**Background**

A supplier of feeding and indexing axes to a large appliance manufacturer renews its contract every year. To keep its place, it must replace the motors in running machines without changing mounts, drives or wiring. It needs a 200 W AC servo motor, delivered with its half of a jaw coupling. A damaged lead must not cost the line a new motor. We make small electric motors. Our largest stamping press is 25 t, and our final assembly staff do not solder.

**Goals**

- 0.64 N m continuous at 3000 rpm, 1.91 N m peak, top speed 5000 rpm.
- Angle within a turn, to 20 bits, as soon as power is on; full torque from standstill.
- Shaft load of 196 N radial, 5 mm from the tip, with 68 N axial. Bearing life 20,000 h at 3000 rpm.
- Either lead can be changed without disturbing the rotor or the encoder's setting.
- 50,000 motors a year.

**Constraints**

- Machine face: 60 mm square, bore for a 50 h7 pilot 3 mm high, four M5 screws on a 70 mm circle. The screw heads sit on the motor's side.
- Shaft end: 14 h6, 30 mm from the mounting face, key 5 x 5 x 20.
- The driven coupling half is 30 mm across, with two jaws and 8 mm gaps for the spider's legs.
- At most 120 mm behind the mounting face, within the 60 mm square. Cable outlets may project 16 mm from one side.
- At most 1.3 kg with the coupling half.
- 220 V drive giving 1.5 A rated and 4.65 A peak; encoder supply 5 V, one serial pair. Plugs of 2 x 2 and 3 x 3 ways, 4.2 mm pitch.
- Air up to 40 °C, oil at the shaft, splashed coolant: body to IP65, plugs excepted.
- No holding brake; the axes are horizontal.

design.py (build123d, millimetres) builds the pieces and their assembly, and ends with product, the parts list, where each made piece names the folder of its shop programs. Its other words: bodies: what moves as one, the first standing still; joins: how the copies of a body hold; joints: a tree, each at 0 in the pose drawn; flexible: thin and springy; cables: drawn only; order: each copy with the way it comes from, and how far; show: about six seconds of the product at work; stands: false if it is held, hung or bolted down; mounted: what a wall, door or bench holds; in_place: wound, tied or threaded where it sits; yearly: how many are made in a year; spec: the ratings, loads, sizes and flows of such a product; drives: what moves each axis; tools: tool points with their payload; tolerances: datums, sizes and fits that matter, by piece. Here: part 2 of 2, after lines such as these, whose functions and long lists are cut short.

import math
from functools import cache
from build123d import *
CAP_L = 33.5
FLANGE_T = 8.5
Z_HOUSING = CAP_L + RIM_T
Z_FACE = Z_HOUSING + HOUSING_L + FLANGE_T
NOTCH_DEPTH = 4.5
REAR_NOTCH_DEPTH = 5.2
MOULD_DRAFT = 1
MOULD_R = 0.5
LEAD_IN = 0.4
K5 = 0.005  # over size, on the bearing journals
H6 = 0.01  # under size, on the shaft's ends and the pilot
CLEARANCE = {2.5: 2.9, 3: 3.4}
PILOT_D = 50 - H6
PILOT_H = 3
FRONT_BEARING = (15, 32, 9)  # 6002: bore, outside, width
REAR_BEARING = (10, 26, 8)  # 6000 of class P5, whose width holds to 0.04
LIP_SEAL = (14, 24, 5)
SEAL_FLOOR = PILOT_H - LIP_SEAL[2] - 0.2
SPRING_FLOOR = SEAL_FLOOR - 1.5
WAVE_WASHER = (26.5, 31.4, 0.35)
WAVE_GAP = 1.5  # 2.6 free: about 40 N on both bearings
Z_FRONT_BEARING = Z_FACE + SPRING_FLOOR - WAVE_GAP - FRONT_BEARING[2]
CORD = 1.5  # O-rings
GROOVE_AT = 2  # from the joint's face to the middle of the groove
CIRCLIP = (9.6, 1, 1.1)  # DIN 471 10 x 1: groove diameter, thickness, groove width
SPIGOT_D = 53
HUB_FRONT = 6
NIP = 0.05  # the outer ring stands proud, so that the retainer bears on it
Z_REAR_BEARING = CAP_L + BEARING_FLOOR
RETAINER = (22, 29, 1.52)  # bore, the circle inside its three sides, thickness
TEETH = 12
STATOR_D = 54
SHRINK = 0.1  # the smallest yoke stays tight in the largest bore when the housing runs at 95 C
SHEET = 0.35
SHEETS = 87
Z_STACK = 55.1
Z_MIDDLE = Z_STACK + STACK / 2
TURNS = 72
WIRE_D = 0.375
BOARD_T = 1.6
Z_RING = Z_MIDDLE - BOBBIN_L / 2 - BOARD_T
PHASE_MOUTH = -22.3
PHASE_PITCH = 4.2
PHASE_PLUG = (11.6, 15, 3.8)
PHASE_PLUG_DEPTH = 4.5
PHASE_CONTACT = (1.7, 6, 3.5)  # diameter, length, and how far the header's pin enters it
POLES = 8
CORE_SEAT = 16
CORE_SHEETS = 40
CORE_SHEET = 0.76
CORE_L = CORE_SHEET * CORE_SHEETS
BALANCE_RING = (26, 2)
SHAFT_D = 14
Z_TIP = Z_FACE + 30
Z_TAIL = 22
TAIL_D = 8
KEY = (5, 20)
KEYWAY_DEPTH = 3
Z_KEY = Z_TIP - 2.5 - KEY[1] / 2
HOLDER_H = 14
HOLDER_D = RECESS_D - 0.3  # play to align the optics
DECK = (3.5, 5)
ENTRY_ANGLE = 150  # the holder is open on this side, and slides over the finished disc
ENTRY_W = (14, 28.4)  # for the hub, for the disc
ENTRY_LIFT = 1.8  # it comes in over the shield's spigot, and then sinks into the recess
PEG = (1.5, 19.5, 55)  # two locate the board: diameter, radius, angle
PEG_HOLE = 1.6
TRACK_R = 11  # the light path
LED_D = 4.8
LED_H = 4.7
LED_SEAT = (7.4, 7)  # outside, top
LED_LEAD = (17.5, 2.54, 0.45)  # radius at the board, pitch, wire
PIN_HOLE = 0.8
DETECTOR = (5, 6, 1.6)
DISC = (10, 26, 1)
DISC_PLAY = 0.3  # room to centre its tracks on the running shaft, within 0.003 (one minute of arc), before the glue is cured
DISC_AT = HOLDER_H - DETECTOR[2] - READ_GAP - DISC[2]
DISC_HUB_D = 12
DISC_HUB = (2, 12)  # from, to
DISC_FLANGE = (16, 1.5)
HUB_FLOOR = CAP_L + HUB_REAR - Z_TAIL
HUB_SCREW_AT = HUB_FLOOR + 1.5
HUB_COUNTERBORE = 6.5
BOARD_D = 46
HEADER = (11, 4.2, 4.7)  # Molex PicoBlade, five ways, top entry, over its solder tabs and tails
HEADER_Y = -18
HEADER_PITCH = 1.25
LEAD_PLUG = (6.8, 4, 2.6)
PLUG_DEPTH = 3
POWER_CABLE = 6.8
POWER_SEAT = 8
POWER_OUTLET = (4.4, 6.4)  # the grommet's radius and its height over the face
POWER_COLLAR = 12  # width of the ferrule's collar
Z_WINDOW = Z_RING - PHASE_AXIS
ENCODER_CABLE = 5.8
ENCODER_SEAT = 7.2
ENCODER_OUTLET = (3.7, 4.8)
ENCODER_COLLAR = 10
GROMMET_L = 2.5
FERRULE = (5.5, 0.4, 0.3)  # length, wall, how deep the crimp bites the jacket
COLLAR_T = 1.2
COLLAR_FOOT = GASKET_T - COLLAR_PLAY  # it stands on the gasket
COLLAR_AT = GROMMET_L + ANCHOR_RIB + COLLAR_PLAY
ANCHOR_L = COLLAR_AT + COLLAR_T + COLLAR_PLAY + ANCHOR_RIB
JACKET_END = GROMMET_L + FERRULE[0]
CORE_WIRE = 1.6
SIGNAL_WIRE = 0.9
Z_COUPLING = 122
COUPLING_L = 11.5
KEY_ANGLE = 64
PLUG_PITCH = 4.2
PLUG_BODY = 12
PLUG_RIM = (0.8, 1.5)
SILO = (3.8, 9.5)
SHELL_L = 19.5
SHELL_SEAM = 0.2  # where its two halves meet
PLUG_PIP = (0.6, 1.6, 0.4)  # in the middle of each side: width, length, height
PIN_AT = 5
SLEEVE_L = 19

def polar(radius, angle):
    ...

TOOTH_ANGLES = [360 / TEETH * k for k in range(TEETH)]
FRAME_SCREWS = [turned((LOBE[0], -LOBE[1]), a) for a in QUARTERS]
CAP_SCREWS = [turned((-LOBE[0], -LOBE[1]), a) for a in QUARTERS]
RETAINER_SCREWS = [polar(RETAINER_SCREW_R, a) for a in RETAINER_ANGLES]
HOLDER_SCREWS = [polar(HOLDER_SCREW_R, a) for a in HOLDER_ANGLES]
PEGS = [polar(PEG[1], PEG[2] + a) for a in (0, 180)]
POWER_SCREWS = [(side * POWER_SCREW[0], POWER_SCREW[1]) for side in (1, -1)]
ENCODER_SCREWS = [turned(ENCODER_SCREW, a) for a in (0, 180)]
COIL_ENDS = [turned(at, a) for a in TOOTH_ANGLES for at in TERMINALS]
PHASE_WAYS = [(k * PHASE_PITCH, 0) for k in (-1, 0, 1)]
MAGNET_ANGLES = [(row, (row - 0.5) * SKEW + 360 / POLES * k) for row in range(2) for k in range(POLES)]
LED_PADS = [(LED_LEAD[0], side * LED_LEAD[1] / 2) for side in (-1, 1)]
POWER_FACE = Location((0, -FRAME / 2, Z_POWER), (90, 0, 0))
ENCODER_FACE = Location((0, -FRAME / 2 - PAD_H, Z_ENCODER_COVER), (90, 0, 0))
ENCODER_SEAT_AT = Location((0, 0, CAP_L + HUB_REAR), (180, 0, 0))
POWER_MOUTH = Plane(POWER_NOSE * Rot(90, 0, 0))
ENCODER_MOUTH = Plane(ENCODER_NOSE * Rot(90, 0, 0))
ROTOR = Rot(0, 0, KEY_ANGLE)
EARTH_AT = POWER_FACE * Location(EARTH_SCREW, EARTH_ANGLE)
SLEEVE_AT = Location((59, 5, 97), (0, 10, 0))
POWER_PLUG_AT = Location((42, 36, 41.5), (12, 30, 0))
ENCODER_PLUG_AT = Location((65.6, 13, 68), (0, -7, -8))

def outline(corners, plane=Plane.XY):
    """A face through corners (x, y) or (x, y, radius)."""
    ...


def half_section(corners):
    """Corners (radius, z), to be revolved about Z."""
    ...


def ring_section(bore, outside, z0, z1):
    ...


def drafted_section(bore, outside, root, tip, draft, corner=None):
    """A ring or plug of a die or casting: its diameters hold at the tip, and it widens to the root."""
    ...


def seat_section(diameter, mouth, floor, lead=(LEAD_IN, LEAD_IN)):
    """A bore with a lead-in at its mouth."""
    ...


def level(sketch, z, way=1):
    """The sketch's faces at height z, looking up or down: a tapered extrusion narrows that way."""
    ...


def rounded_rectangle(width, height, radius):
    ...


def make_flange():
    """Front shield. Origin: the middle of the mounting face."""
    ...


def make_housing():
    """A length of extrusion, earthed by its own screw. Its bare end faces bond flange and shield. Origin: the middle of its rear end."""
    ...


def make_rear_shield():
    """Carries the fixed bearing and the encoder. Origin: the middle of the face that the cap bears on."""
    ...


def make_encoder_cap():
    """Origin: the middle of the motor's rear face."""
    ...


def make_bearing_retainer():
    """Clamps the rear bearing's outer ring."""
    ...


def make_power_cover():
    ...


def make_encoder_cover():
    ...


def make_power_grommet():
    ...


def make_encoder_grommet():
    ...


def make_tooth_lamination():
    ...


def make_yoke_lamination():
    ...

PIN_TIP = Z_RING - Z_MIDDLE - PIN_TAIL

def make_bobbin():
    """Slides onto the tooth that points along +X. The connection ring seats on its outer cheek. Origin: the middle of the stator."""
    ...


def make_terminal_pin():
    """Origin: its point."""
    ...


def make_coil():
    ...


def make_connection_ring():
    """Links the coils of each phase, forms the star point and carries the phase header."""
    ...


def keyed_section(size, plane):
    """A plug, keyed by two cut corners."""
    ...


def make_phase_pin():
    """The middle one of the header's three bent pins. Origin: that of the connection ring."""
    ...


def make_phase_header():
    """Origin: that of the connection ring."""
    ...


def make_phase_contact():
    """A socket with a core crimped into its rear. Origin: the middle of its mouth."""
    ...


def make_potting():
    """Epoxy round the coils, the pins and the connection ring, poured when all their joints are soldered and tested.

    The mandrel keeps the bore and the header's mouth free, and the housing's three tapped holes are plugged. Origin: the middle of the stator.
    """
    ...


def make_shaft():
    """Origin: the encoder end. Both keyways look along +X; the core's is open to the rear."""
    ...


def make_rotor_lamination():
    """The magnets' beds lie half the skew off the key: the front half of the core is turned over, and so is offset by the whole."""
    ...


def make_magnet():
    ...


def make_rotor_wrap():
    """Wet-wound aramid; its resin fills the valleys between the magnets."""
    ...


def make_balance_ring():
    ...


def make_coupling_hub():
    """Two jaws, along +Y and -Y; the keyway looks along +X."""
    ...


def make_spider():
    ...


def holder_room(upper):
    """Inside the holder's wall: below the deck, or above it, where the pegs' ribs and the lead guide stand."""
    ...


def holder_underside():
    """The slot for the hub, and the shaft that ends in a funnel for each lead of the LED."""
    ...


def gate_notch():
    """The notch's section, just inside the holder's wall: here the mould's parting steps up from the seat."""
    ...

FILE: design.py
def make_optics_holder():
    """A ring, open on one side, with a deck, the LED's seat, and three posts and two pegs for the board."""
    entry = Rot(0, 0, ENTRY_ANGLE) * Pos(HOLDER_D / 2 + TRACK_R, 0) * rounded_rectangle(HOLDER_D, ENTRY_W[1], MOULD_R)
    with BuildPart() as holder:
        with BuildSketch():
            Circle(HOLDER_D / 2)
        extrude(amount=HOLDER_H, taper=MOULD_DRAFT)
        extrude(level(holder_room(upper=False), 0), DECK[0], taper=MOULD_DRAFT, mode=Mode.SUBTRACT)
        extrude(level(holder_room(upper=True), HOLDER_H, -1), HOLDER_H - DECK[1], taper=MOULD_DRAFT, mode=Mode.SUBTRACT)
        with BuildSketch(Plane.XY.offset(DECK[1])):
            with Locations((TRACK_R, 0)):
                Circle(LED_SEAT[0] / 2)
        extrude(amount=LED_SEAT[1] - DECK[1], taper=MOULD_DRAFT)
        fillet(holder.edges().filter_by(Plane.XY).filter_by_position(Axis.Z, DECK[0] - 0.01, DECK[1] + 0.01), MOULD_R)
        extrude(level(entry, HOLDER_H, -1), HOLDER_H - DECK[1], taper=MOULD_DRAFT, mode=Mode.SUBTRACT)
        add(holder_underside(), mode=Mode.SUBTRACT)
        extrude(gate_notch(), HOLDER_D / 2, dir=(1, 0, 0), mode=Mode.SUBTRACT)
        with Locations((TRACK_R, 0)):
            Hole(LED_D / 2 + 0.1)
        peg = revolve(half_section([(0, 0), (PEG[0] / 2, 0), (PEG[0] / 2, BOARD_T), (PEG[0] / 2 - LEAD_IN, BOARD_T + LEAD_IN), (0, BOARD_T + LEAD_IN)]),
                      mode=Mode.PRIVATE)
        with Locations(PEGS), Locations((0, 0, HOLDER_H)):
            add(peg)
        for mouth in (0, HOLDER_H):
            core_pin = revolve(drafted_section(0, 2.7, mouth, DECK[1], MOULD_DRAFT), mode=Mode.PRIVATE)
            with Locations(HOLDER_SCREWS):
                add(core_pin, mode=Mode.SUBTRACT)
    return holder.part


def make_disc_hub():
    front, rear = DISC_HUB
    body, flange, spigot = DISC_HUB_D / 2, DISC_FLANGE[0] / 2, (DISC[0] - DISC_PLAY) / 2
    with BuildPart() as hub:
        revolve(half_section([(0, front), (body, front), (body, DISC_AT - DISC_FLANGE[1]), (flange, DISC_AT - DISC_FLANGE[1]),
                              (flange, DISC_AT), (spigot, DISC_AT), (spigot, rear - LEAD_IN), (spigot - LEAD_IN, rear), (0, rear)]))
        revolve(seat_section(TAIL_D, front, HUB_FLOOR), mode=Mode.SUBTRACT)
        with Locations((0, 0, rear)):
            CounterBoreHole(CLEARANCE[3] / 2, HUB_COUNTERBORE / 2, rear - HUB_SCREW_AT)
    return hub.part


def make_encoder_board():
    with BuildPart() as board:
        with BuildSketch():
            Circle(BOARD_D / 2)
            with Locations(HOLDER_SCREWS):
                Circle(2.7 / 2, mode=Mode.SUBTRACT)
            with Locations(LED_PADS):
                Circle(PIN_HOLE / 2, mode=Mode.SUBTRACT)
            with Locations(PEGS):
                Circle(PEG_HOLE / 2, mode=Mode.SUBTRACT)
        extrude(amount=BOARD_T)
    return board.part


def make_emitter():
    """Infrared LED with a lens. Origin: the face of its rim; the leads are bent round the disc to the board."""
    out, board = LED_LEAD[0] - TRACK_R, HOLDER_H + BOARD_T + 0.8 - DECK[0]
    with BuildPart() as led:
        revolve(half_section([(0, -0.5), (2.8, -0.5), (2.8, 0), (LED_D / 2, 0), (LED_D / 2, LED_H - 1.4), (2, LED_H - 1.4), (2, LED_H, 1.3), (0, LED_H)]))
        for _, y in LED_PADS:
            with BuildLine() as lead:
                FilletPolyline((0, y, -0.3), (0, y, -2), (out, y, -2), (out, y, board), radius=0.8)
            with BuildSketch(Plane((0, y, -0.3))):
                Circle(LED_LEAD[2] / 2)
            sweep(path=lead.line)
    return led.part


def make_block(length, width, height):
    with BuildPart() as block:
        Box(length, width, height, align=(Align.CENTER, Align.CENTER, Align.MIN))
    return block.part


def make_header():
    with BuildPart() as header:
        add(make_block(*HEADER))
        extrude(keyed_section(LEAD_PLUG, Plane.XY.offset(HEADER[2])), -PLUG_DEPTH, mode=Mode.SUBTRACT)
    return header.part


def make_wire_plug(size, ways, pitch, bore, depth):
    """Origin: the middle of its mating end; the wires leave along Z."""
    with BuildPart() as plug:
        extrude(keyed_section(size, Plane.XY), size[1])
        with Locations((0, 0, size[1])), GridLocations(pitch, 0, ways, 1):
            Hole(bore / 2, depth)
    return plug.part


# Leads' ends. Origin: where the cable enters, with the mating end toward -Z.


def plug_side(ways):
    return ways * PLUG_PITCH + 1.4


def plug_rim(ways):
    return rounded_rectangle(plug_side(ways) + 2 * PLUG_RIM[0], plug_side(ways), 0.6)


def make_plug(ways):
    """A block of ways x ways silos, with a rim and a latch."""
    side = plug_side(ways)
    with BuildPart() as plug:
        extrude(rounded_rectangle(side, side, 0.6), -PLUG_BODY)
        extrude(plug_rim(ways), -PLUG_RIM[1])
        if ways == 2:  # a second rib for the fingers
            extrude(level(plug_rim(ways), -2 * PLUG_RIM[1], -1), PLUG_RIM[0])
        with BuildSketch(Plane.XZ):
            with Locations((0, -PLUG_BODY / 2)):
                SlotOverall(PLUG_PIP[1], PLUG_PIP[0], rotation=90)
        extrude(amount=side / 2 + PLUG_PIP[2], both=True)
        with BuildSketch(Plane.XY.offset(-PLUG_BODY)):
            with GridLocations(PLUG_PITCH, PLUG_PITCH, ways, ways):
                RectangleRounded(SILO[0], SILO[0], 0.6)
        extrude(amount=-SILO[1])
        latch = [(0, -8), (1.6, -8), (1.6, -3.5), (3.6, -3.5), (3.6, -17, 1), (1.2, -17), (0.2, -15.6), (2, -15.6), (2, -11), (0, -11)]
        extrude(outline([(side / 2 + c[0], *c[1:]) for c in latch], Plane.XZ if ways > 2 else Plane.YZ), 2, both=True)
        with GridLocations(PLUG_PITCH, PLUG_PITCH, ways, ways):
            Hole(1.1)
            with Locations((0, 0, -PLUG_BODY - SILO[1])):
                Hole(1.4, SILO[1] - 1)
    return plug.part


def make_pin():
    with BuildPart() as pin:
        revolve(half_section([(0, 0), (1.1, 0), (1.1, -8), (0.7, -8), (0.7, -15, 0.6), (0, -15)]))
    return pin.part


def make_plug_shell():
    neck, shoulder, depth = (5.6, -7.5), (9, -14), 7.8
    half = [(neck[0], 0, 0.6), (*neck, 1), (*shoulder, 2), (shoulder[0], -SHELL_L)]
    room = [(ENCODER_CABLE / 2, -6), (6, -13), (6, -SHELL_L)]
    with BuildPart() as shell:
        extrude(outline(half + [(-c[0], *c[1:]) for c in half[::-1]], Plane.XZ), depth, both=True)
        with BuildSketch(Plane.XZ):  # finger ribs
            with Locations([(side * (neck[0] + t * (shoulder[0] - neck[0])), neck[1] + t * (shoulder[1] - neck[1]))
                            for side in (1, -1) for t in (0.25, 0.45, 0.65)]):
                Circle(0.4)
        extrude(amount=5, both=True)
        extrude(outline(room + [(-x, z) for x, z in room[::-1]], Plane.XZ), 6, both=True, mode=Mode.SUBTRACT)
        extrude(level(plug_rim(3), -SHELL_L), PLUG_RIM[1], mode=Mode.SUBTRACT)
        with GridLocations(0, 2 * depth, 1, 2):
            Box(SHELL_SEAM, 2 * SHELL_SEAM, 2 * SHELL_L, mode=Mode.SUBTRACT)
        Hole(ENCODER_CABLE / 2)
    return shell.part


SLEEVE_END = Location((-2.3, 1.5, -SLEEVE_L - 9), (15, 18, 0))


def make_sleeve():
    """Shrunk over the end of the power lead's jacket and its four cores."""
    with BuildPart() as sleeve:
        for wall, mode in ((0.4, Mode.ADD), (0, Mode.SUBTRACT)):
            revolve(ring_section(0, POWER_CABLE + 2 * wall, -SLEEVE_L, 0), mode=mode)
            for plane, diameter in ((Plane.XY.offset(-SLEEVE_L), POWER_CABLE), (Plane((-0.5, 0.3, -SLEEVE_L - 2)), 5.2), (Plane(SLEEVE_END), 4.4)):
                with BuildSketch(plane):
                    Circle(diameter / 2 + wall)
            loft(ruled=True, mode=mode)
    return sleeve.part


# Standard parts


def make_washer(bore, outside, thickness):
    with BuildPart() as washer:
        with BuildSketch():
            Circle(outside / 2)
            Circle(bore / 2, mode=Mode.SUBTRACT)
        extrude(amount=thickness)
    return washer.part


def make_bearing_ring(bore, outside, width):
    with BuildPart() as ring:
        revolve(ring_section(bore, outside, 0, width))
        chamfer(ring.edges().filter_by(GeomType.CIRCLE), 0.3)
    return ring.part


def make_wave_washer():
    """Three waves, drawn 0.15 into the flange and the bearing that it presses apart."""
    bore, outside, thickness = WAVE_WASHER
    swing = (WAVE_GAP - thickness) / 2 + 0.15
    rims = [Edge.make_spline([Vector(*polar(d / 2, a), swing * math.cos(math.radians(3 * a)) - thickness / 2) for a in range(0, 360, 10)], periodic=True)
            for d in (bore, outside)]
    with BuildPart() as washer:
        add(Solid.extrude(Face.make_surface_from_curves(*rims), (0, 0, thickness)))
    return washer.part


def make_circlip():
    with BuildPart() as clip:
        with BuildSketch():
            with Locations((-0.3, 0)):
                Circle(6.3)
            with Locations(polar(5.9, 18), polar(5.9, -18)):
                Circle(1.5)
                Circle(0.6, mode=Mode.SUBTRACT)
            Circle(CIRCLIP[0] / 2, mode=Mode.SUBTRACT)
            Rectangle(10, 1, align=(Align.MIN, Align.CENTER), mode=Mode.SUBTRACT)
        extrude(amount=CIRCLIP[1])
    return clip.part


def make_lip_seal():
    """Its lip looks outward, against oil from the driven machine."""
    shaft, seat, width = LIP_SEAL[0] / 2, LIP_SEAL[1] / 2 + 0.1, LIP_SEAL[2]
    with BuildPart() as seal:
        revolve(half_section([(shaft + 0.5, 0), (seat - 0.4, 0), (seat, 0.8), (seat, width), (seat - 1.2, width), (seat - 1.2, 1.3),
                              (shaft + 1.5, 1.3), (shaft + 1.5, 4.4), (shaft + 0.5, 4.4), (shaft - 0.2, 3.5), (shaft + 0.5, 1.8)]))
    return seal.part


def make_o_ring(bore):
    with BuildPart() as ring:
        Torus((bore + CORD) / 2, CORD / 2)
    return ring.part


def make_ferrule(cable, outlet, collar):
    """Crimped into a lead's jacket behind its grommet. Its oblong collar stands in a slot of the cover."""
    (length, wall, bite), bore, at = FERRULE, cable / 2, COLLAR_AT - GROMMET_L
    crimp = ANCHOR_L - GROMMET_L
    with BuildPart() as ferrule:
        with BuildSketch(Plane.XY.offset(at)):
            RectangleRounded(collar, 2 * (outlet[1] - COLLAR_FOOT), LEAD_IN)
            Circle(bore, mode=Mode.SUBTRACT)
        extrude(amount=COLLAR_T)
        inside = [(bore, 0), (bore, crimp - 1), (bore - bite, crimp - 1 + bite), (bore - bite, length - 2 * bite), (bore, length - bite), (bore, length)]
        revolve(half_section(inside + [(r + wall, z) for r, z in inside[::-1]]))
    return ferrule.part


def make_key():
    with BuildPart() as key:
        with BuildSketch(Plane.YZ):
            SlotOverall(KEY[1], KEY[0], rotation=90)
        extrude(amount=KEY[0])
    return key.part


LUG = (0.5, 4.8, 1.3, 4.2)  # tongue; reach, radius and height of the upright barrel
TOOTHED_WASHER = (3.2, 6, 0.4)
SPRING_WASHER = (3.05, 5.6, 0.7)


def make_earth_lug():
    tongue, reach, barrel, height = LUG
    with BuildPart() as lug:
        with BuildSketch():
            Circle(2.8)
            Rectangle(reach, 2, align=(Align.MIN, Align.CENTER))
            Circle(1.6, mode=Mode.SUBTRACT)
        extrude(amount=tongue)
        with Locations((reach, 0, height)):
            Cylinder(barrel, height, align=(Align.CENTER, Align.CENTER, Align.MAX))
            Hole(CORE_WIRE / 2, 1)
    return lug.part


def make_cap_screw(length):
    """ISO 4762 M3."""
    with BuildPart() as screw:
        revolve(half_section([(0, -length), (1.15, -length), (1.5, 0.35 - length), (1.5, 0), (2.75, 0), (2.75, 2.7), (2.5, 3), (0, 3)]))
        with BuildSketch(Plane.XY.offset(3)):
            RegularPolygon(1.25, 6, major_radius=False)
        extrude(amount=-1.65, mode=Mode.SUBTRACT)
    return screw.part


def make_pan_screw(size, length):
    """ISO 7045."""
    r, (head, height) = size / 2, {2.5: (2.5, 2.1), 3: (2.8, 2.4)}[size]
    with BuildPart() as screw:
        revolve(half_section([(0, -length), (r - 0.3, -length), (r, 0.3 - length), (r, 0), (head, 0), (head, height, 1.2), (0, height)]))
        for plane in (Plane.XZ, Plane.YZ):
            extrude(outline([(-r - 0.2, height), (-0.4, 0.6), (0.4, 0.6), (r + 0.2, height)], plane), 0.3, both=True, mode=Mode.SUBTRACT)
    return screw.part


SET_SCREW_L = 5


def make_set_screw():
    """ISO 4026 M4."""
    with BuildPart() as screw:
        revolve(half_section([(0, -SET_SCREW_L), (1.5, -SET_SCREW_L), (2, 0.5 - SET_SCREW_L), (2, 0), (0, 0)]))
        with BuildSketch():
            RegularPolygon(1, 6, major_radius=False)
        extrude(amount=-2, mode=Mode.SUBTRACT)
    return screw.part


ENCODER_BODY_AT = ENCODER_PLUG_AT * Pos(0, 0, PLUG_RIM[1] - SHELL_L)
LEAD_PLUG_AT = ENCODER_SEAT_AT * Pos(0, HEADER_Y, HOLDER_H + BOARD_T + HEADER[2] - PLUG_DEPTH)
PHASE_PLUG_AT = Location((0, PHASE_MOUTH + PHASE_PLUG_DEPTH, Z_WINDOW), (90, 0, 0))
POWER_WAYS = [(-1, 1), (1, 1), (-1, -1), (1, -1)]  # cavities 1 to 4, as on the drive's motor cable: U, V, W, earth
ENCODER_WAYS = [(-1, -1), (0, -1), (-1, 1), (-1, 0), (1, -1)]  # 5 V, ground, T+, T-, screen


# Cable runs


def station(place, point, way):
    """A point of a cable and its heading there, both given in the coordinates of a place."""
    at = (place * Pos(point)).position
    return ["frame", list(at), list(((place * Pos(Vector(point) + Vector(way))).position - at).normalized())]


def cable(diameter, colour, *points):
    """Plain points between two stations head smoothly from the one before to the one after."""
    spots = [Vector(p[1] if p[0] == "frame" else p) for p in points]
    through = [p if p[0] == "frame" else station(Location(), p, (spots[k] - spots[k - 1]).normalized() + (spots[k + 1] - spots[k]).normalized())
               for k, p in enumerate(points)]
    return {"d": diameter, "finish": f"{colour} plastic", "through": through}


UP, DOWN, FRONT, BACK = (0, 0, 1), (0, 0, -1), (0, -1, 0), (0, 1, 0)
POWER_EXIT = POWER_FACE * POWER_MOUTH.location * Pos(0, POWER_OUTLET[1])
ENCODER_EXIT = ENCODER_FACE * ENCODER_MOUTH.location * Pos(0, ENCODER_OUTLET[1])
POWER_LOOP = [(-9.5, -36, 82), (-22, -35, 100), (-28.5, -35, 117), (-27.5, -34, 146), (-19.5, -32, 164), (-7.5, -28, 177), (6.5, -23, 184),
              (24, -16, 183), (41, -9, 174), (55, -3, 158), (61.5, 2, 134.5), (61, 4.5, 109.5)]
ENCODER_LOOP = [(-17, -39, 29), (-21.5, -41, 50), (-22.5, -42, 70), (-22.5, -43, 94), (-19, -44, 125), (-15, -41, 139), (-7.5, -33, 154),
                (1, -23, 162), (11.5, -11, 162.5), (27.5, 4, 152), (42.5, 13, 129), (53.5, 15, 104), (61, 14, 82)]
LAY = 0.85  # of the four cores, from the middle of the power lead
CORE_ARCHES = [  # under the power cover, a point of each core and its heading there: U, V, W, earth
    ((-2.3, -2.4, 7), (0.25, -1, -0.1)), ((-0.5, -2.4, 8.8), (0, -1, -0.1)), ((2.1, -2.2, 9.3), (0.2, -1, -0.1)), ((1.7, 0.4, 6.7), (0.3, -1, 0))]
SERVICE_LOOP = [  # under the encoder board: 100 mm of wire, so that the plug is worked with the cap off
    (0, -24, 8), (3, -18, 6.5), (10, -15.5, 5.5), (15, -9, 5), (10, -3, 5), (0, -3.5, 5), (-10, -4.5, 5), (-16, 0.5, 5), (-13, 7, 4.5), (-5, 8.5, 4), (0, 14, 4)]


def power_lead():
    runs = [cable(POWER_CABLE, "black", station(POWER_EXIT, (0, 0, JACKET_END), DOWN), station(POWER_EXIT, (0, 0, 1), DOWN), *POWER_LOOP,
                  station(SLEEVE_AT, (0, 0, 0), DOWN), station(SLEEVE_AT, (0, 0, -SLEEVE_L), DOWN))]
    ends = [[station(PHASE_PLUG_AT, (x, y, z), DOWN) for z in (PHASE_PLUG[1], PHASE_CONTACT[1])] for x, y in PHASE_WAYS]
    ends.append([station(EARTH_AT, (LUG[1], 0, LUG[3] - z), DOWN) for z in (0, 1)])
    lays = ((-1, -1), (-1, 1), (1, 1), (1, -1))
    for colour, (x, y), lay, crown, end in zip(("red", "white", "black", "green"), POWER_WAYS, lays, CORE_ARCHES, ends):
        runs.append(cable(CORE_WIRE, colour, station(POWER_EXIT, (LAY * lay[0], LAY * lay[1], JACKET_END), UP), station(POWER_FACE, *crown), *end))
        at_pin = [station(POWER_PLUG_AT, (x * PLUG_PITCH / 2, y * PLUG_PITCH / 2, z), DOWN) for z in (1, -PIN_AT)]
        runs.append(cable(CORE_WIRE, colour, station(SLEEVE_AT, (x * LAY, y * LAY, -SLEEVE_L), DOWN), station(SLEEVE_AT * SLEEVE_END, (x * LAY, y * LAY, 0), DOWN),
                          (46 + x * LAY, 21 + y * LAY, 55 + (y - x) * LAY / 2), *at_pin))
    return runs


def beside(points, offset):
    """The same run, so far to its left."""
    spots = [Vector(p) for p in points]
    headings = [Vector(BACK), *(b - a for a, b in zip(spots, spots[2:])), Vector(BACK)]
    return [tuple(p + Vector(UP).cross(heading).normalized() * offset) for p, heading in zip(spots, headings)]


def encoder_lead():
    runs = [cable(ENCODER_CABLE, "black", station(ENCODER_EXIT, (0, 0, JACKET_END), DOWN), station(ENCODER_EXIT, (0, 0, 1), DOWN), *ENCODER_LOOP,
                  station(ENCODER_PLUG_AT, (0, 0, 0), DOWN), station(ENCODER_PLUG_AT, (0, 0, -7), DOWN))]
    for k, (colour, (x, y)) in enumerate(zip(("red", "black", "blue", "white", "grey"), ENCODER_WAYS)):
        way, side = (k - 2) * HEADER_PITCH, k - 2
        window = station(ENCODER_FACE, (side * 1.2, -2, -1), DOWN)
        runs.append(cable(SIGNAL_WIRE, colour, station(ENCODER_EXIT, (side, 0, JACKET_END), UP), window, *beside(SERVICE_LOOP, -1.1 * side),
                          *[station(LEAD_PLUG_AT, (way, 0, LEAD_PLUG[1] - z), DOWN) for z in (0, 1)]))
        runs.append(cable(SIGNAL_WIRE, colour, station(ENCODER_PLUG_AT, (x, y, -7), DOWN),
                          *[station(ENCODER_BODY_AT, (x * PLUG_PITCH, y * PLUG_PITCH, z), DOWN) for z in (0, -PIN_AT)]))
    return runs


def copies(name, last, first=1):
    return [f"{name}-{k}" for k in range(first, last + 1)]


def put(names, way=None, travel=20):
    step = {"put": [names] if isinstance(names, str) else names}
    return step | {"from": list(way), "travel": travel} if way else step


def stacked(name, sheets):
    return {"group": name, "steps": [put(sheets[0]), *[put(sheet, UP, 2) for sheet in sheets[1:]]]}


def made(folder, material, finish):
    return {"folder": folder, "material": material, "finish": finish}


def on_shaft(diameter, z):
    """A point on one of the shaft's seats, opposite the keyways."""
    return [-diameter / 2, 0, z - Z_TAIL]


def screw(name, finish="blackened steel"):
    return {"bought": name, "finish": finish}


STARS, YOKES, CORES = copies("Tooth lamination", SHEETS), copies("Yoke lamination", SHEETS), copies("Rotor lamination", CORE_SHEETS)
BOBBINS, COILS, MAGNETS = copies("Bobbin", TEETH), copies("Stator coil", TEETH), copies("Rotor magnet", 2 * POLES)
PINS = copies("Terminal pin", 2 * TEETH)
HEAD_WAY = (*polar(-HOLDER_D, -ENTRY_ANGLE), 0)
POWER_PLUG = "plug Mini-Universal MATE-N-LOK 2 x 2, 600 V 9 A, with crimp pins"
ENCODER_PLUG = "plug Mini-Universal MATE-N-LOK 3 x 3, 5 V supply and data, with crimp pins and strain relief"
PHASE_HEADER_NAME = "shrouded header, 3 ways, 4.2 mm pitch, side entry, 600 V 9 A"
PHASE_PLUG_NAME = "keyed plug, 3 ways, 4.2 mm pitch, 600 V 9 A, with crimp contacts"
PAINT = "#1b1719 paint"
THREAD_LOCKED = {  # the screws without lock washers
    "Shaft-1": ["Hub screw-1"],
    "Coupling hub-1": copies("Set screw", 2),
    "Rear shield-1": copies("Retainer screw", 3) + copies("Board screw", 3),
    "Housing-1": copies("Cover screw", 2),
    "Encoder cap-1": copies("Cover screw", 4, 3),
}

if __name__ == "__main__":
    tooth_lamination, yoke_lamination, rotor_lamination = make_tooth_lamination(), make_yoke_lamination(), make_rotor_lamination()
    bobbin, coil, magnet, balance_ring, pin = make_bobbin(), make_coil(), make_magnet(), make_balance_ring(), make_pin()
    terminal_pin, phase_pin, phase_contact = make_terminal_pin(), make_phase_pin(), make_phase_contact()
    core_seats = [Location((0, 0, Z_STACK + (k + over) * CORE_SHEET), (180 * over, 0, 0)) for k in range(CORE_SHEETS) for over in [2 * k // CORE_SHEETS]]
    frame_screw, cap_screw, set_screw = make_cap_screw(12), make_cap_screw(35), make_set_screw()
    cover_screw, retainer_screw, board_screw = make_pan_screw(2.5, 12), make_pan_screw(2.5, 6), make_pan_screw(2.5, 20)
    spring_washer, shield_o_ring = make_washer(*SPRING_WASHER), make_o_ring(SPIGOT_D - 2 * CORD)
    frame_seats = ([Location((x, y, Z_FACE - NOTCH_DEPTH)) for x, y in FRAME_SCREWS]
                   + [Location((x, y, CAP_L), (180, 0, 0)) for x, y in FRAME_SCREWS])
    cap_seats = [Location((x, y, REAR_NOTCH_DEPTH), (180, 0, 0)) for x, y in CAP_SCREWS]
    key_floor, z_set_screw = SHAFT_D / 2 - KEYWAY_DEPTH, Z_COUPLING + COUPLING_L / 2

    assembly = Compound(children=[
        Location((0, 0, Z_HOUSING)) * make_housing(),  # Housing-1
        Location((0, 0, Z_FACE)) * make_flange(),  # Flange-1
        Location((0, 0, CAP_L)) * make_rear_shield(),  # Rear shield-1
        Location((0, 0, 0)) * make_encoder_cap(),  # Encoder cap-1
        *[seat * Pos(0, 0, SPRING_WASHER[2]) * frame_screw for seat in frame_seats],  # Frame screw
        *[seat * Pos(0, 0, SPRING_WASHER[2]) * cap_screw for seat in cap_seats],  # Cap screw
        *[seat * spring_washer for seat in frame_seats + cap_seats],  # Lock washer
        Location((0, 0, Z_FACE - FLANGE_T - GROOVE_AT)) * make_o_ring(STATOR_D - 2 * CORD),  # Flange O-ring-1
        *[Location((0, 0, z)) * shield_o_ring for z in (Z_HOUSING + GROOVE_AT, CAP_L - GROOVE_AT)],  # Shield O-ring
        *[Location((0, 0, Z_STACK + k * SHEET)) * tooth_lamination for k in range(SHEETS)],  # Tooth lamination
        *[Location((0, 0, Z_STACK + k * SHEET)) * yoke_lamination for k in range(SHEETS)],  # Yoke lamination
        *[Location((0, 0, Z_MIDDLE), a) * bobbin for a in TOOTH_ANGLES],  # Bobbin
        *[Location((0, 0, Z_MIDDLE), a) * coil for a in TOOTH_ANGLES],  # Stator coil
        *[Location((x, y, Z_MIDDLE + PIN_TIP)) * terminal_pin for x, y in COIL_ENDS],  # Terminal pin
        Location((0, 0, Z_RING)) * make_connection_ring(),  # Connection ring-1
        Location((0, 0, Z_RING)) * make_phase_header(),  # Phase header-1
        *[Location((x, y, Z_RING)) * phase_pin for x, y in PHASE_WAYS],  # Phase pin
        Location((0, 0, Z_MIDDLE)) * make_potting(),  # Potting-1
        ROTOR * Pos(0, 0, Z_TAIL) * make_shaft(),  # Shaft-1
        *[ROTOR * seat * rotor_lamination for seat in core_seats],  # Rotor lamination
        *[ROTOR * Location((0, 0, Z_STACK + row * CORE_L / 2), angle) * magnet for row, angle in MAGNET_ANGLES],  # Rotor magnet
        ROTOR * Pos(0, 0, Z_STACK) * make_rotor_wrap(),  # Rotor wrap-1
        *[Location((0, 0, z)) * balance_ring for z in (Z_STACK + CORE_L, Z_STACK - BALANCE_RING[1])],  # Balance ring
        Location((0, 0, Z_FRONT_BEARING)) * make_bearing_ring(FRONT_BEARING[0], 20.4, FRONT_BEARING[2]),  # Front bearing inner-1
        Location((0, 0, Z_FRONT_BEARING)) * make_bearing_ring(21, *FRONT_BEARING[1:]),  # Front bearing outer-1
        Location((0, 0, Z_REAR_BEARING)) * make_bearing_ring(REAR_BEARING[0], 15.1, REAR_BEARING[2]),  # Rear bearing inner-1
        Location((0, 0, Z_REAR_BEARING)) * make_bearing_ring(15.7, *REAR_BEARING[1:]),  # Rear bearing outer-1

        Location((0, 0, Z_REAR_BEARING - CIRCLIP[1])) * make_circlip(),  # Circlip-1
        Location((0, 0, CAP_L + HUB_FRONT + NIP)) * make_bearing_retainer(),  # Bearing retainer-1
        *[Location((x, y, CAP_L + HUB_FRONT + NIP + RETAINER[2])) * retainer_screw for x, y in RETAINER_SCREWS],  # Retainer screw
        Location((0, 0, Z_FACE + SPRING_FLOOR - WAVE_GAP / 2)) * make_wave_washer(),  # Wave washer-1
        Location((0, 0, Z_FACE + SEAL_FLOOR)) * make_lip_seal(),  # Lip seal-1
        ROTOR * Pos(key_floor, 0, Z_KEY) * make_key(),  # Key-1
        ROTOR * Pos(0, 0, Z_COUPLING) * make_coupling_hub(),  # Coupling hub-1
        ROTOR * Location((key_floor + KEY[0] + SET_SCREW_L, 0, z_set_screw), (0, 90, 0)) * set_screw,  # Set screw-1
        ROTOR * Location((0, (SHAFT_D - H6) / 2 + SET_SCREW_L, z_set_screw), (-90, 0, 0)) * set_screw,  # Set screw-2
        ROTOR * Pos(0, 0, Z_COUPLING + COUPLING_L) * make_spider(),  # Spider-1
        ENCODER_SEAT_AT * make_optics_holder(),  # Optics holder-1
        ENCODER_SEAT_AT * Pos(TRACK_R, 0, DECK[0]) * make_emitter(),  # Emitter-1
        ENCODER_SEAT_AT * make_disc_hub(),  # Disc hub-1
        ENCODER_SEAT_AT * Pos(0, 0, DISC_AT) * make_washer(*DISC),  # Code disc-1
        ENCODER_SEAT_AT * Pos(0, 0, HUB_SCREW_AT) * make_cap_screw(8),  # Hub screw-1
        ENCODER_SEAT_AT * Pos(TRACK_R, 0, HOLDER_H - DETECTOR[2]) * make_block(*DETECTOR),  # Detector-1
        ENCODER_SEAT_AT * Pos(0, 0, HOLDER_H) * make_encoder_board(),  # Encoder board-1
        *[ENCODER_SEAT_AT * Pos(x, y, HOLDER_H + BOARD_T) * board_screw for x, y in HOLDER_SCREWS],  # Board screw
        ENCODER_SEAT_AT * Pos(0, HEADER_Y, HOLDER_H + BOARD_T) * make_header(),  # Header-1
        LEAD_PLUG_AT * make_wire_plug(LEAD_PLUG, 5, HEADER_PITCH, SIGNAL_WIRE + 0.1, 1),  # Lead plug-1
        PHASE_PLUG_AT * make_wire_plug(PHASE_PLUG, 3, PHASE_PITCH, PHASE_CONTACT[0], PHASE_PLUG[1]),  # Phase plug-1
        *[PHASE_PLUG_AT * Pos(at) * phase_contact for at in PHASE_WAYS],  # Phase contact
        EARTH_AT * make_earth_lug(),  # Earth lug-1
        EARTH_AT * Pos(0, 0, LUG[0]) * make_washer(*TOOTHED_WASHER),  # Toothed washer-1
        EARTH_AT * Pos(0, 0, LUG[0] + TOOTHED_WASHER[2]) * make_pan_screw(3, 4),  # Earth screw-1
        POWER_FACE * make_power_grommet(),  # Power grommet-1
        POWER_EXIT * Pos(0, 0, GROMMET_L) * make_ferrule(POWER_CABLE, POWER_OUTLET, POWER_COLLAR),  # Power ferrule-1
        POWER_FACE * make_power_cover(),  # Power cover-1
        ENCODER_FACE * make_encoder_grommet(),  # Encoder grommet-1
        ENCODER_EXIT * Pos(0, 0, GROMMET_L) * make_ferrule(ENCODER_CABLE, ENCODER_OUTLET, ENCODER_COLLAR),  # Encoder ferrule-1
        ENCODER_FACE * make_encoder_cover(),  # Encoder cover-1
        *[POWER_FACE * Pos(x, y, POWER_SEAT) * cover_screw for x, y in POWER_SCREWS],  # Cover screw
        *[ENCODER_FACE * Pos(x, y, ENCODER_SEAT) * cover_screw for x, y in ENCODER_SCREWS],  # Cover screw
        SLEEVE_AT * make_sleeve(),  # Sleeve-1
        POWER_PLUG_AT * make_plug(2),  # Power plug-1
        *[POWER_PLUG_AT * Pos(x * PLUG_PITCH / 2, y * PLUG_PITCH / 2, -PIN_AT) * pin for x, y in POWER_WAYS],  # Power pin
        ENCODER_PLUG_AT * make_plug_shell(),  # Plug shell-1
        ENCODER_BODY_AT * make_plug(3),  # Encoder plug-1
        *[ENCODER_BODY_AT * Pos(x * PLUG_PITCH, y * PLUG_PITCH, -PIN_AT) * pin for x, y in ENCODER_WAYS],  # Encoder pin
    ])

product = {
    "name": "AC servo motor 200 W, 60 mm frame",
    "yearly": 50000,
    "pieces": {
        "Housing": made("housing", "aluminium 6063-T6", PAINT),
        "Flange": made("flange", "aluminium A380", PAINT) | {"inside": "aluminium"},  # pilot and mounting face are masked, and stay bright too
        "Rear shield": made("rear_shield", "aluminium A380", PAINT),
        "Encoder cap": made("encoder_cap", "aluminium A380", PAINT),
        # The strip for teeth and yoke is coated on both faces with a bonding varnish, which insulates the sheets from each other
        "Tooth lamination": made("tooth_lamination", "electrical steel M270-35A", "steel"),
        "Yoke lamination": made("yoke_lamination", "electrical steel M270-35A", "steel"),
        "Bobbin": made("bobbin", "PPS-GF40", "#8a7650 plastic"),  # good for 200 C; the winding runs at 135 C under its rated load
        "Connection ring": made("connection_ring", "FR4", "green plastic"),
        "Shaft": made("shaft", "steel C45", "steel"),  # induction-hardened to at least 50 HRC under the seal's lip, then ground
        "Rotor lamination": made("rotor_lamination", "steel DC01", "steel"),
        "Balance ring": made("balance_ring", "brass C360", "brass"),
        "Bearing retainer": made("bearing_retainer", "steel DC01", "zinc steel"),
        "Coupling hub": made("coupling_hub", "aluminium 6061-T6", "aluminium"),
        "Spider": made("spider", "rubber NBR", "black rubber"),
        "Optics holder": made("optics_holder", "PPS-GF40", "black plastic"),
        "Disc hub": made("disc_hub", "aluminium 6061-T6", "aluminium"),
        "Encoder board": made("encoder_board", "FR4", "green plastic"),
        "Power cover": made("power_cover", "PA6-GF30 V0", "#262426 plastic"),
        "Encoder cover": made("encoder_cover", "PA6-GF30 V0", "#262426 plastic"),
        "Power grommet": made("power_grommet", "rubber NBR", "black rubber"),
        "Encoder grommet": made("encoder_grommet", "rubber NBR", "black rubber"),
        "Stator coil": {"bought": f"enamelled copper wire {WIRE_D} mm, class F, {TURNS} turns", "material": "copper", "finish": "copper", "grams": 6},
        "Potting": {"bought": "epoxy potting resin, filled, class F", "material": "epoxy", "finish": "#7a4a1e plastic", "grams": 22},
        "Rotor wrap": {"bought": "aramid fabric band 0.15 mm, wet with epoxy", "material": "fabric", "finish": "#c9a227 plastic", "grams": 3, "flexible": True},
        "Rotor magnet": {"bought": "NdFeB N48SH arc magnet, nickel plated", "material": "neodymium", "finish": "nickel", "grams": 2.5},
        "Terminal pin": {"bought": "barbed bobbin terminal pin 0.8 x 6, tinned", "material": "phosphor bronze", "finish": "tin"},
        "Phase header": {"bought": PHASE_HEADER_NAME, "material": "PA6-GF30 V0", "finish": "white plastic"},
        "Phase pin": {"bought": PHASE_HEADER_NAME, "material": "brass", "finish": "tin"},
        "Phase plug": {"bought": PHASE_PLUG_NAME, "material": "PA6 V0", "finish": "white plastic"},
        "Phase contact": {"bought": PHASE_PLUG_NAME, "material": "brass", "finish": "tin"},
        "Front bearing inner": {"bought": "BEARING 6002"},
        "Front bearing outer": {"bought": "BEARING 6002"},
        "Rear bearing inner": {"bought": "BEARING 6000"},
        "Rear bearing outer": {"bought": "BEARING 6000"},
        "Wave washer": {"bought": "wave spring washer 26.5 x 31.4 x 0.35, 2.6 mm free", "material": "spring steel", "finish": "blackened steel", "flexible": True},
        "Circlip": {"bought": "circlip DIN 471 10 x 1", "material": "spring steel", "finish": "blackened steel", "flexible": True},
        "Lip seal": {"bought": "radial shaft seal 14 x 24 x 5 NBR", "material": "rubber NBR", "finish": "black rubber", "grams": 3},
        "Flange O-ring": {"bought": "ORING 51x1.5", "material": "rubber NBR"},
        "Shield O-ring": {"bought": "ORING 50x1.5", "material": "rubber NBR"},
        "Key": {"bought": "parallel key DIN 6885 A 5 x 5 x 20", "material": "steel C45", "finish": "steel"},
        "Code disc": {"bought": "chromed glass code disc 10 x 26 x 1, absolute: nonius tracks of 1024, 1023 and 992 lines, and a centring ring",
                      "material": "glass", "finish": "clear"},
        "Emitter": {"bought": "infrared LED 4.8 mm with collimating lens, 850 nm, 50 mA, 105 C", "material": "epoxy", "finish": "clear", "grams": 0.3},
        "Detector": {"bought": "phased photodiode array chip for three nonius tracks, sine and cosine of each, gap 0.2 to 1 mm, 3.3 V, 105 C",
                     "material": "epoxy", "finish": "black plastic", "grams": 0.1},
        "Header": {"bought": "header Molex PicoBlade 53398-0571, 1 A, 105 C", "material": "PA6", "finish": "white plastic", "grams": 0.3},
        "Lead plug": {"bought": "plug Molex PicoBlade 51021-0500 with contacts, 1 A, 105 C", "material": "PA6", "finish": "white plastic", "grams": 0.2},
        "Earth lug": {"bought": "crimp ring terminal M3, 0.5 mm2, bent 90 degrees", "material": "copper", "finish": "tin"},
        # The ferrules grip the outer jackets, and touch no conductor
        "Power ferrule": {"bought": "crimp flange for 6.8 mm cable, oblong collar, strain relief", "material": "brass", "finish": "tin"},
        "Encoder ferrule": {"bought": "crimp flange for 5.8 mm cable, oblong collar, strain relief", "material": "brass", "finish": "tin"},
        "Sleeve": {"bought": "heat-shrink sleeve, polyolefin", "material": "HDPE", "finish": "black plastic", "flexible": True},
        "Power plug": {"bought": POWER_PLUG, "material": "PA6", "finish": "#1c1c28 plastic"},
        "Power pin": {"bought": POWER_PLUG, "material": "brass", "finish": "tin"},
        "Plug shell": {"bought": ENCODER_PLUG, "material": "PA6", "finish": "#2c2829 plastic"},
        "Encoder plug": {"bought": ENCODER_PLUG, "material": "PA6", "finish": "#2c2829 plastic"},
        "Encoder pin": {"bought": ENCODER_PLUG, "material": "brass", "finish": "tin"},
        "Frame screw": screw("ISO4762 M3x12"),
        "Cap screw": screw("ISO4762 M3x35"),
        "Hub screw": screw("ISO4762 M3x8"),
        "Set screw": screw("ISO4026 M4x5"),
        "Cover screw": screw("ISO7045 M2.5x12"),
        "Retainer screw": screw("ISO7045 M2.5x6", "zinc steel"),
        "Board screw": screw("ISO7045 M2.5x20", "zinc steel"),
        "Earth screw": screw("ISO7045 M3x4", "zinc steel"),
        # Captive washers sit on the shank under the thread's crests; their bores are drawn to clear the full thread
        "Lock washer": {"bought": "captive lock washer DIN 6905 M3", "material": "spring steel", "finish": "blackened steel"},
        "Toothed washer": {"bought": "captive toothed washer DIN 6907 M3", "material": "spring steel", "finish": "zinc steel"},
    },
    "bodies": {
        "frame": ["Housing-1"],
        "rotor": ["Shaft-1", *CORES, *MAGNETS, "Rotor wrap-1", *copies("Balance ring", 2), "Front bearing inner-1", "Rear bearing inner-1",
                  "Circlip-1", "Key-1", "Coupling hub-1", *copies("Set screw", 2), "Spider-1", "Disc hub-1", "Code disc-1", "Hub screw-1"],
    },
    "joins": [
        *[[a, b, "glue"] for stack in (STARS, YOKES, CORES) for a, b in zip(stack, stack[1:])],  # bonding varnish
        *[[star, yoke, "press"] for star, yoke in zip(STARS, YOKES)],  # the warm yoke shrinks onto the tips
        *[[sheet, "Housing-1", "press"] for sheet in YOKES],  # shrunk into the heated housing
        *[[coil, bobbin, "linked"] for coil, bobbin in zip(COILS, BOBBINS)],  # wound on
        *[[pin, BOBBINS[k // 2], "press"] for k, pin in enumerate(PINS)],
        *[[pin, other, "solder"] for k, pin in enumerate(PINS) for other in (COILS[k // 2], "Connection ring-1")],
        *[[pin, "Connection ring-1", "solder"] for pin in copies("Phase pin", 3)],
        *[["Potting-1", other, "glue"] for other in ("Housing-1", "Connection ring-1", STARS[0], STARS[-1], *BOBBINS, *COILS)],
        *[[sheet, "Shaft-1", "glue"] for sheet in CORES],  # retaining compound
        *[[part, "Shaft-1", "press"] for part in (*copies("Balance ring", 2), "Front bearing inner-1", "Rear bearing inner-1")],
        *[[magnet, CORES[CORE_SHEETS * (1 + 2 * (k // POLES)) // 4], "glue"] for k, magnet in enumerate(MAGNETS)],
        *[["Rotor wrap-1", magnet, "glue"] for magnet in MAGNETS],
        ["Circlip-1", "Shaft-1", "snap"],
        ["Lip seal-1", "Flange-1", "press"],
        ["Spider-1", "Coupling hub-1", "press"],
        ["Code disc-1", "Disc hub-1", "glue"],
        *[[part, "Optics holder-1", "glue"] for part in ("Emitter-1", "Encoder board-1")],
        *[[part, "Encoder board-1", "solder"] for part in ("Emitter-1", "Detector-1", "Header-1")],
        ["Lead plug-1", "Header-1", "press"],  # a friction lock that a hand undoes
        ["Phase plug-1", "Phase header-1", "press"],  # likewise
        *[[part, other, "glue"] for other, parts in THREAD_LOCKED.items() for part in parts],  # medium thread locker, which a driver undoes
    ],
    "joints": [{"name": "shaft", "type": "hinge", "on": "frame", "moves": "rotor", "at": [0, 0, Z_MIDDLE], "axis": UP}],
    # With warm magnets: 0.64 N m at 1.5 A, 1.91 N m at 4.65 A. A phase has 3.8 ohm at 20 C, and gives 75 V at the top speed of 5000 rpm.
    "drives": [{"joint": "shaft", "by": [COILS[0], MAGNETS[0]], "rated": 0.64, "peak": 1.91, "speed": 30000, "brake": False}],
    "tools": [{"on": "Coupling hub-1", "at": [0, 0, Z_TIP], "payload_kg": 6.9}],  # the 68 N that the shaft may carry along its axis
    # Rails, both from the servo drive in its own cabinet, which also holds the fuses, the overload trip and the stop circuit:
    #   220 V three-phase, 1.5 A rated, 4.65 A peak: power plug, lead 4 x 0.5 mm2 (red U, white V, black W), phase plug and header (9 A),
    #     connection ring, terminal pins, coils, star point. The green core ends on the housing's earth screw, under the power cover.
    #     Flange, shield and cap are bonded to the housing by bare joint faces, each clamped by four screws.
    #   5 V, 0.1 A: encoder plug, screened lead (5 V, ground, T+, T-, screen), lead plug, header, encoder board.
    #     The board makes 3.3 V for its controller and the detector, and drives the emitter; all its parts are rated for 105 C. Its memory holds the angle from the disc's zero
    #     to the poles, measured at the final test, so the drive has full torque from standstill. There is no brake, fan or heat sensor.
    "cables": power_lead() + encoder_lead(),
    "order": [
        stacked("teeth", STARS),
        stacked("yoke", YOKES),
        stacked("rear core", CORES[:CORE_SHEETS // 2]),
        stacked("front core", CORES[CORE_SHEETS // 2:]),
        *[{"group": f"wound {bobbin}", "steps": [put(bobbin), put(PINS[2 * k:2 * k + 2], DOWN, 5), put(COILS[k]) | {"in_place": "wound"}]}
          for k, bobbin in enumerate(BOBBINS)],
        {"group": "ring", "steps": [put("Connection ring-1"), put(["Phase header-1", *copies("Phase pin", 3)], DOWN, 10)]},
        {"group": "stator", "steps": [
            put("@teeth"),
            *[put(f"@wound {bobbin}", (*polar(1, a), 0), 12) for bobbin, a in zip(BOBBINS, TOOTH_ANGLES)],
            put("@yoke", UP, 40),
            put("@ring", DOWN),  # its header on the side of the yoke's groove; all joints are soldered here, in the open
        ]},
        {"group": "shield", "steps": [  # the retainer is screwed down before any magnet is near
            put("Rear shield-1"),
            put(["Rear bearing inner-1", "Rear bearing outer-1"], UP),
            put("Bearing retainer-1", UP),
            put(copies("Retainer screw", 3), UP),
            put("Shield O-ring-1", UP),
            put("Shield O-ring-2", DOWN),
        ]},
        {"group": "rotor", "steps": [
            put("Shaft-1"),
            put("Balance ring-1", DOWN, 70),
            put("@front core", DOWN, 70),
            put("@rear core", DOWN, 55),
            put("Balance ring-2", DOWN, 40),
            *[put(magnet, (*polar(1, KEY_ANGLE + angle), 0), 10) for magnet, (_, angle) in zip(MAGNETS, MAGNET_ANGLES)],
            put("Rotor wrap-1") | {"in_place": "wound"},
            put("@shield", DOWN, 25),  # the press bears on the inner ring, through the shield's bore
            put("Circlip-1", DOWN),
        ]},
        {"group": "front", "steps": [put("Flange-1"), put("Lip seal-1", UP), put("Flange O-ring-1", DOWN)]},
        {"group": "reader", "steps": [put("Encoder board-1"), put("Header-1", DOWN), put("Detector-1", UP)]},
        {"group": "head", "steps": [put("Optics holder-1"), put("@reader", DOWN), put("Emitter-1", UP, 25)]},
        {"group": "potted housing", "steps": [put("Housing-1"), put("@stator", UP, 60), put("Potting-1") | {"in_place": "poured"}]},
        {"group": "motor", "steps": [  # built on the shaft, whose tail stands in the anvil; the nest leaves shield and housing free along the axis
            put("@rotor"),
            put("@potted housing", UP, 105),  # on guides, against the magnets' pull
            put(["Front bearing inner-1", "Front bearing outer-1"], UP, 50),  # by its inner ring, so the force passes through no balls
            put(copies("Lock washer", 8, 5), DOWN),
            put(copies("Frame screw", 8, 5), DOWN, 30),
        ]},
        put("@motor"),
        put("Wave washer-1", UP, 40),
        put("@front", UP, 50),
        put(copies("Lock washer", 4), UP, 40),
        put(copies("Frame screw", 4), UP, 50),
        put("Disc hub-1", DOWN),
        put("Hub screw-1", DOWN),
        put("Code disc-1", DOWN),  # centred under a microscope while the shaft turns in its own bearings, then cured by UV light
        {"put": ["@head"], "path": [(0, 0, -ENTRY_LIFT), HEAD_WAY]},
        put(copies("Board screw", 3), DOWN, 30),
        put("Lead plug-1", DOWN),  # in the open: the cap hangs beside the motor on the wires' service loop
        put("Encoder cap-1", DOWN, 30),
        put(copies("Lock washer", 12, 9), DOWN),
        put(copies("Cap screw", 4), DOWN, 45),
        put("Encoder grommet-1", FRONT),
        put("Encoder ferrule-1", FRONT),
        put("Encoder cover-1", FRONT),
        put(copies("Cover screw", 4, 3), FRONT, 25),
        put("Power grommet-1", FRONT),  # with its lead: first the earth is screwed on, then the phases are plugged in
        put("Power ferrule-1", FRONT),
        put("Earth lug-1", FRONT),
        put("Toothed washer-1", FRONT),
        put("Earth screw-1", FRONT),
        put(["Phase plug-1", *copies("Phase contact", 3)], FRONT),
        put("Power cover-1", FRONT),
        put(copies("Cover screw", 2), FRONT, 25),
        # The leads come with grommet, ferrule, sleeve and plugs on; these are listed one by one
        put("Sleeve-1") | {"in_place": "threaded"},
        put(["Power plug-1", *copies("Power pin", 4)], BACK, 30),
        put(["Plug shell-1", "Encoder plug-1", *copies("Encoder pin", 5)], (1, 0, 0), 30),
        put("Key-1", (*polar(1, KEY_ANGLE), 0), 60),
        put("Coupling hub-1", UP),
        put("Set screw-1", (*polar(1, KEY_ANGLE), 0), 60),
        put("Set screw-2", (*polar(1, KEY_ANGLE + 90), 0), 60),
        put("Spider-1", UP),
    ],
    "show": [
        {"move": {"shaft": 90}, "seconds": 0.7},
        {"move": {"shaft": 180}, "seconds": 0.7},
        {"move": {"shaft": 1080}, "seconds": 2.6},
        {"move": {"shaft": 0}, "seconds": 2},
    ],
    "tolerances": {  # limits of the fits, from the sizes as drawn
        "Shaft": {"features": [
            {"at": on_shaft(REAR_BEARING[0] + K5, Z_REAR_BEARING + REAR_BEARING[2] / 2), "size": [-0.004, 0.002]},  # 10 k5
            {"at": on_shaft(FRONT_BEARING[0] + K5, Z_FRONT_BEARING + FRONT_BEARING[2] / 2), "size": [-0.004, 0.004]},  # 15 k5
            {"at": on_shaft(SHAFT_D - H6, Z_KEY), "size": [-0.001, H6]},  # 14 h6
        ]},
        "Flange": {"features": [{"at": [PILOT_D / 2, 0, PILOT_H / 2], "size": [-0.015, H6]}]},  # 50 h7
        "Balance ring": {"features": [{"at": [CORE_SEAT / 2, 0, BALANCE_RING[1] / 2], "size": [-0.012, 0.006]}]},  # 16 K7
        "Yoke lamination": {"features": [{"at": [(STATOR_D + SHRINK) / 2, 0, SHEET / 2], "size": [-0.035, 0.045]}]},  # for a housing heated to 180 C
        "Housing": {"features": [{"at": [STATOR_D / 2, 0, Z_MIDDLE - Z_HOUSING], "size": "H6"}]},  # the stator's seat
    },
    "stands": False,  # in use it is bolted on by its flange
    "mounted": ["Flange-1"],
    "spec": {
        "grams": 1080,
        "mates": [["Flange-1", "PCD 70"]],
        "volts": 220,
        "watts": 200,
        "ip": 65,  # the body only: the plugs are not sealed
        "loads": [
            {"on": "Shaft-1", "newtons": 196, "way": [1, 0, 0], "at": [0, 0, Z_TIP - 5]},
            {"on": "Shaft-1", "newtons": 68, "way": DOWN, "at": [0, 0, Z_TIP]},
            {"joint": "shaft", "newton_metres": 1.91},
        ],
    },
}
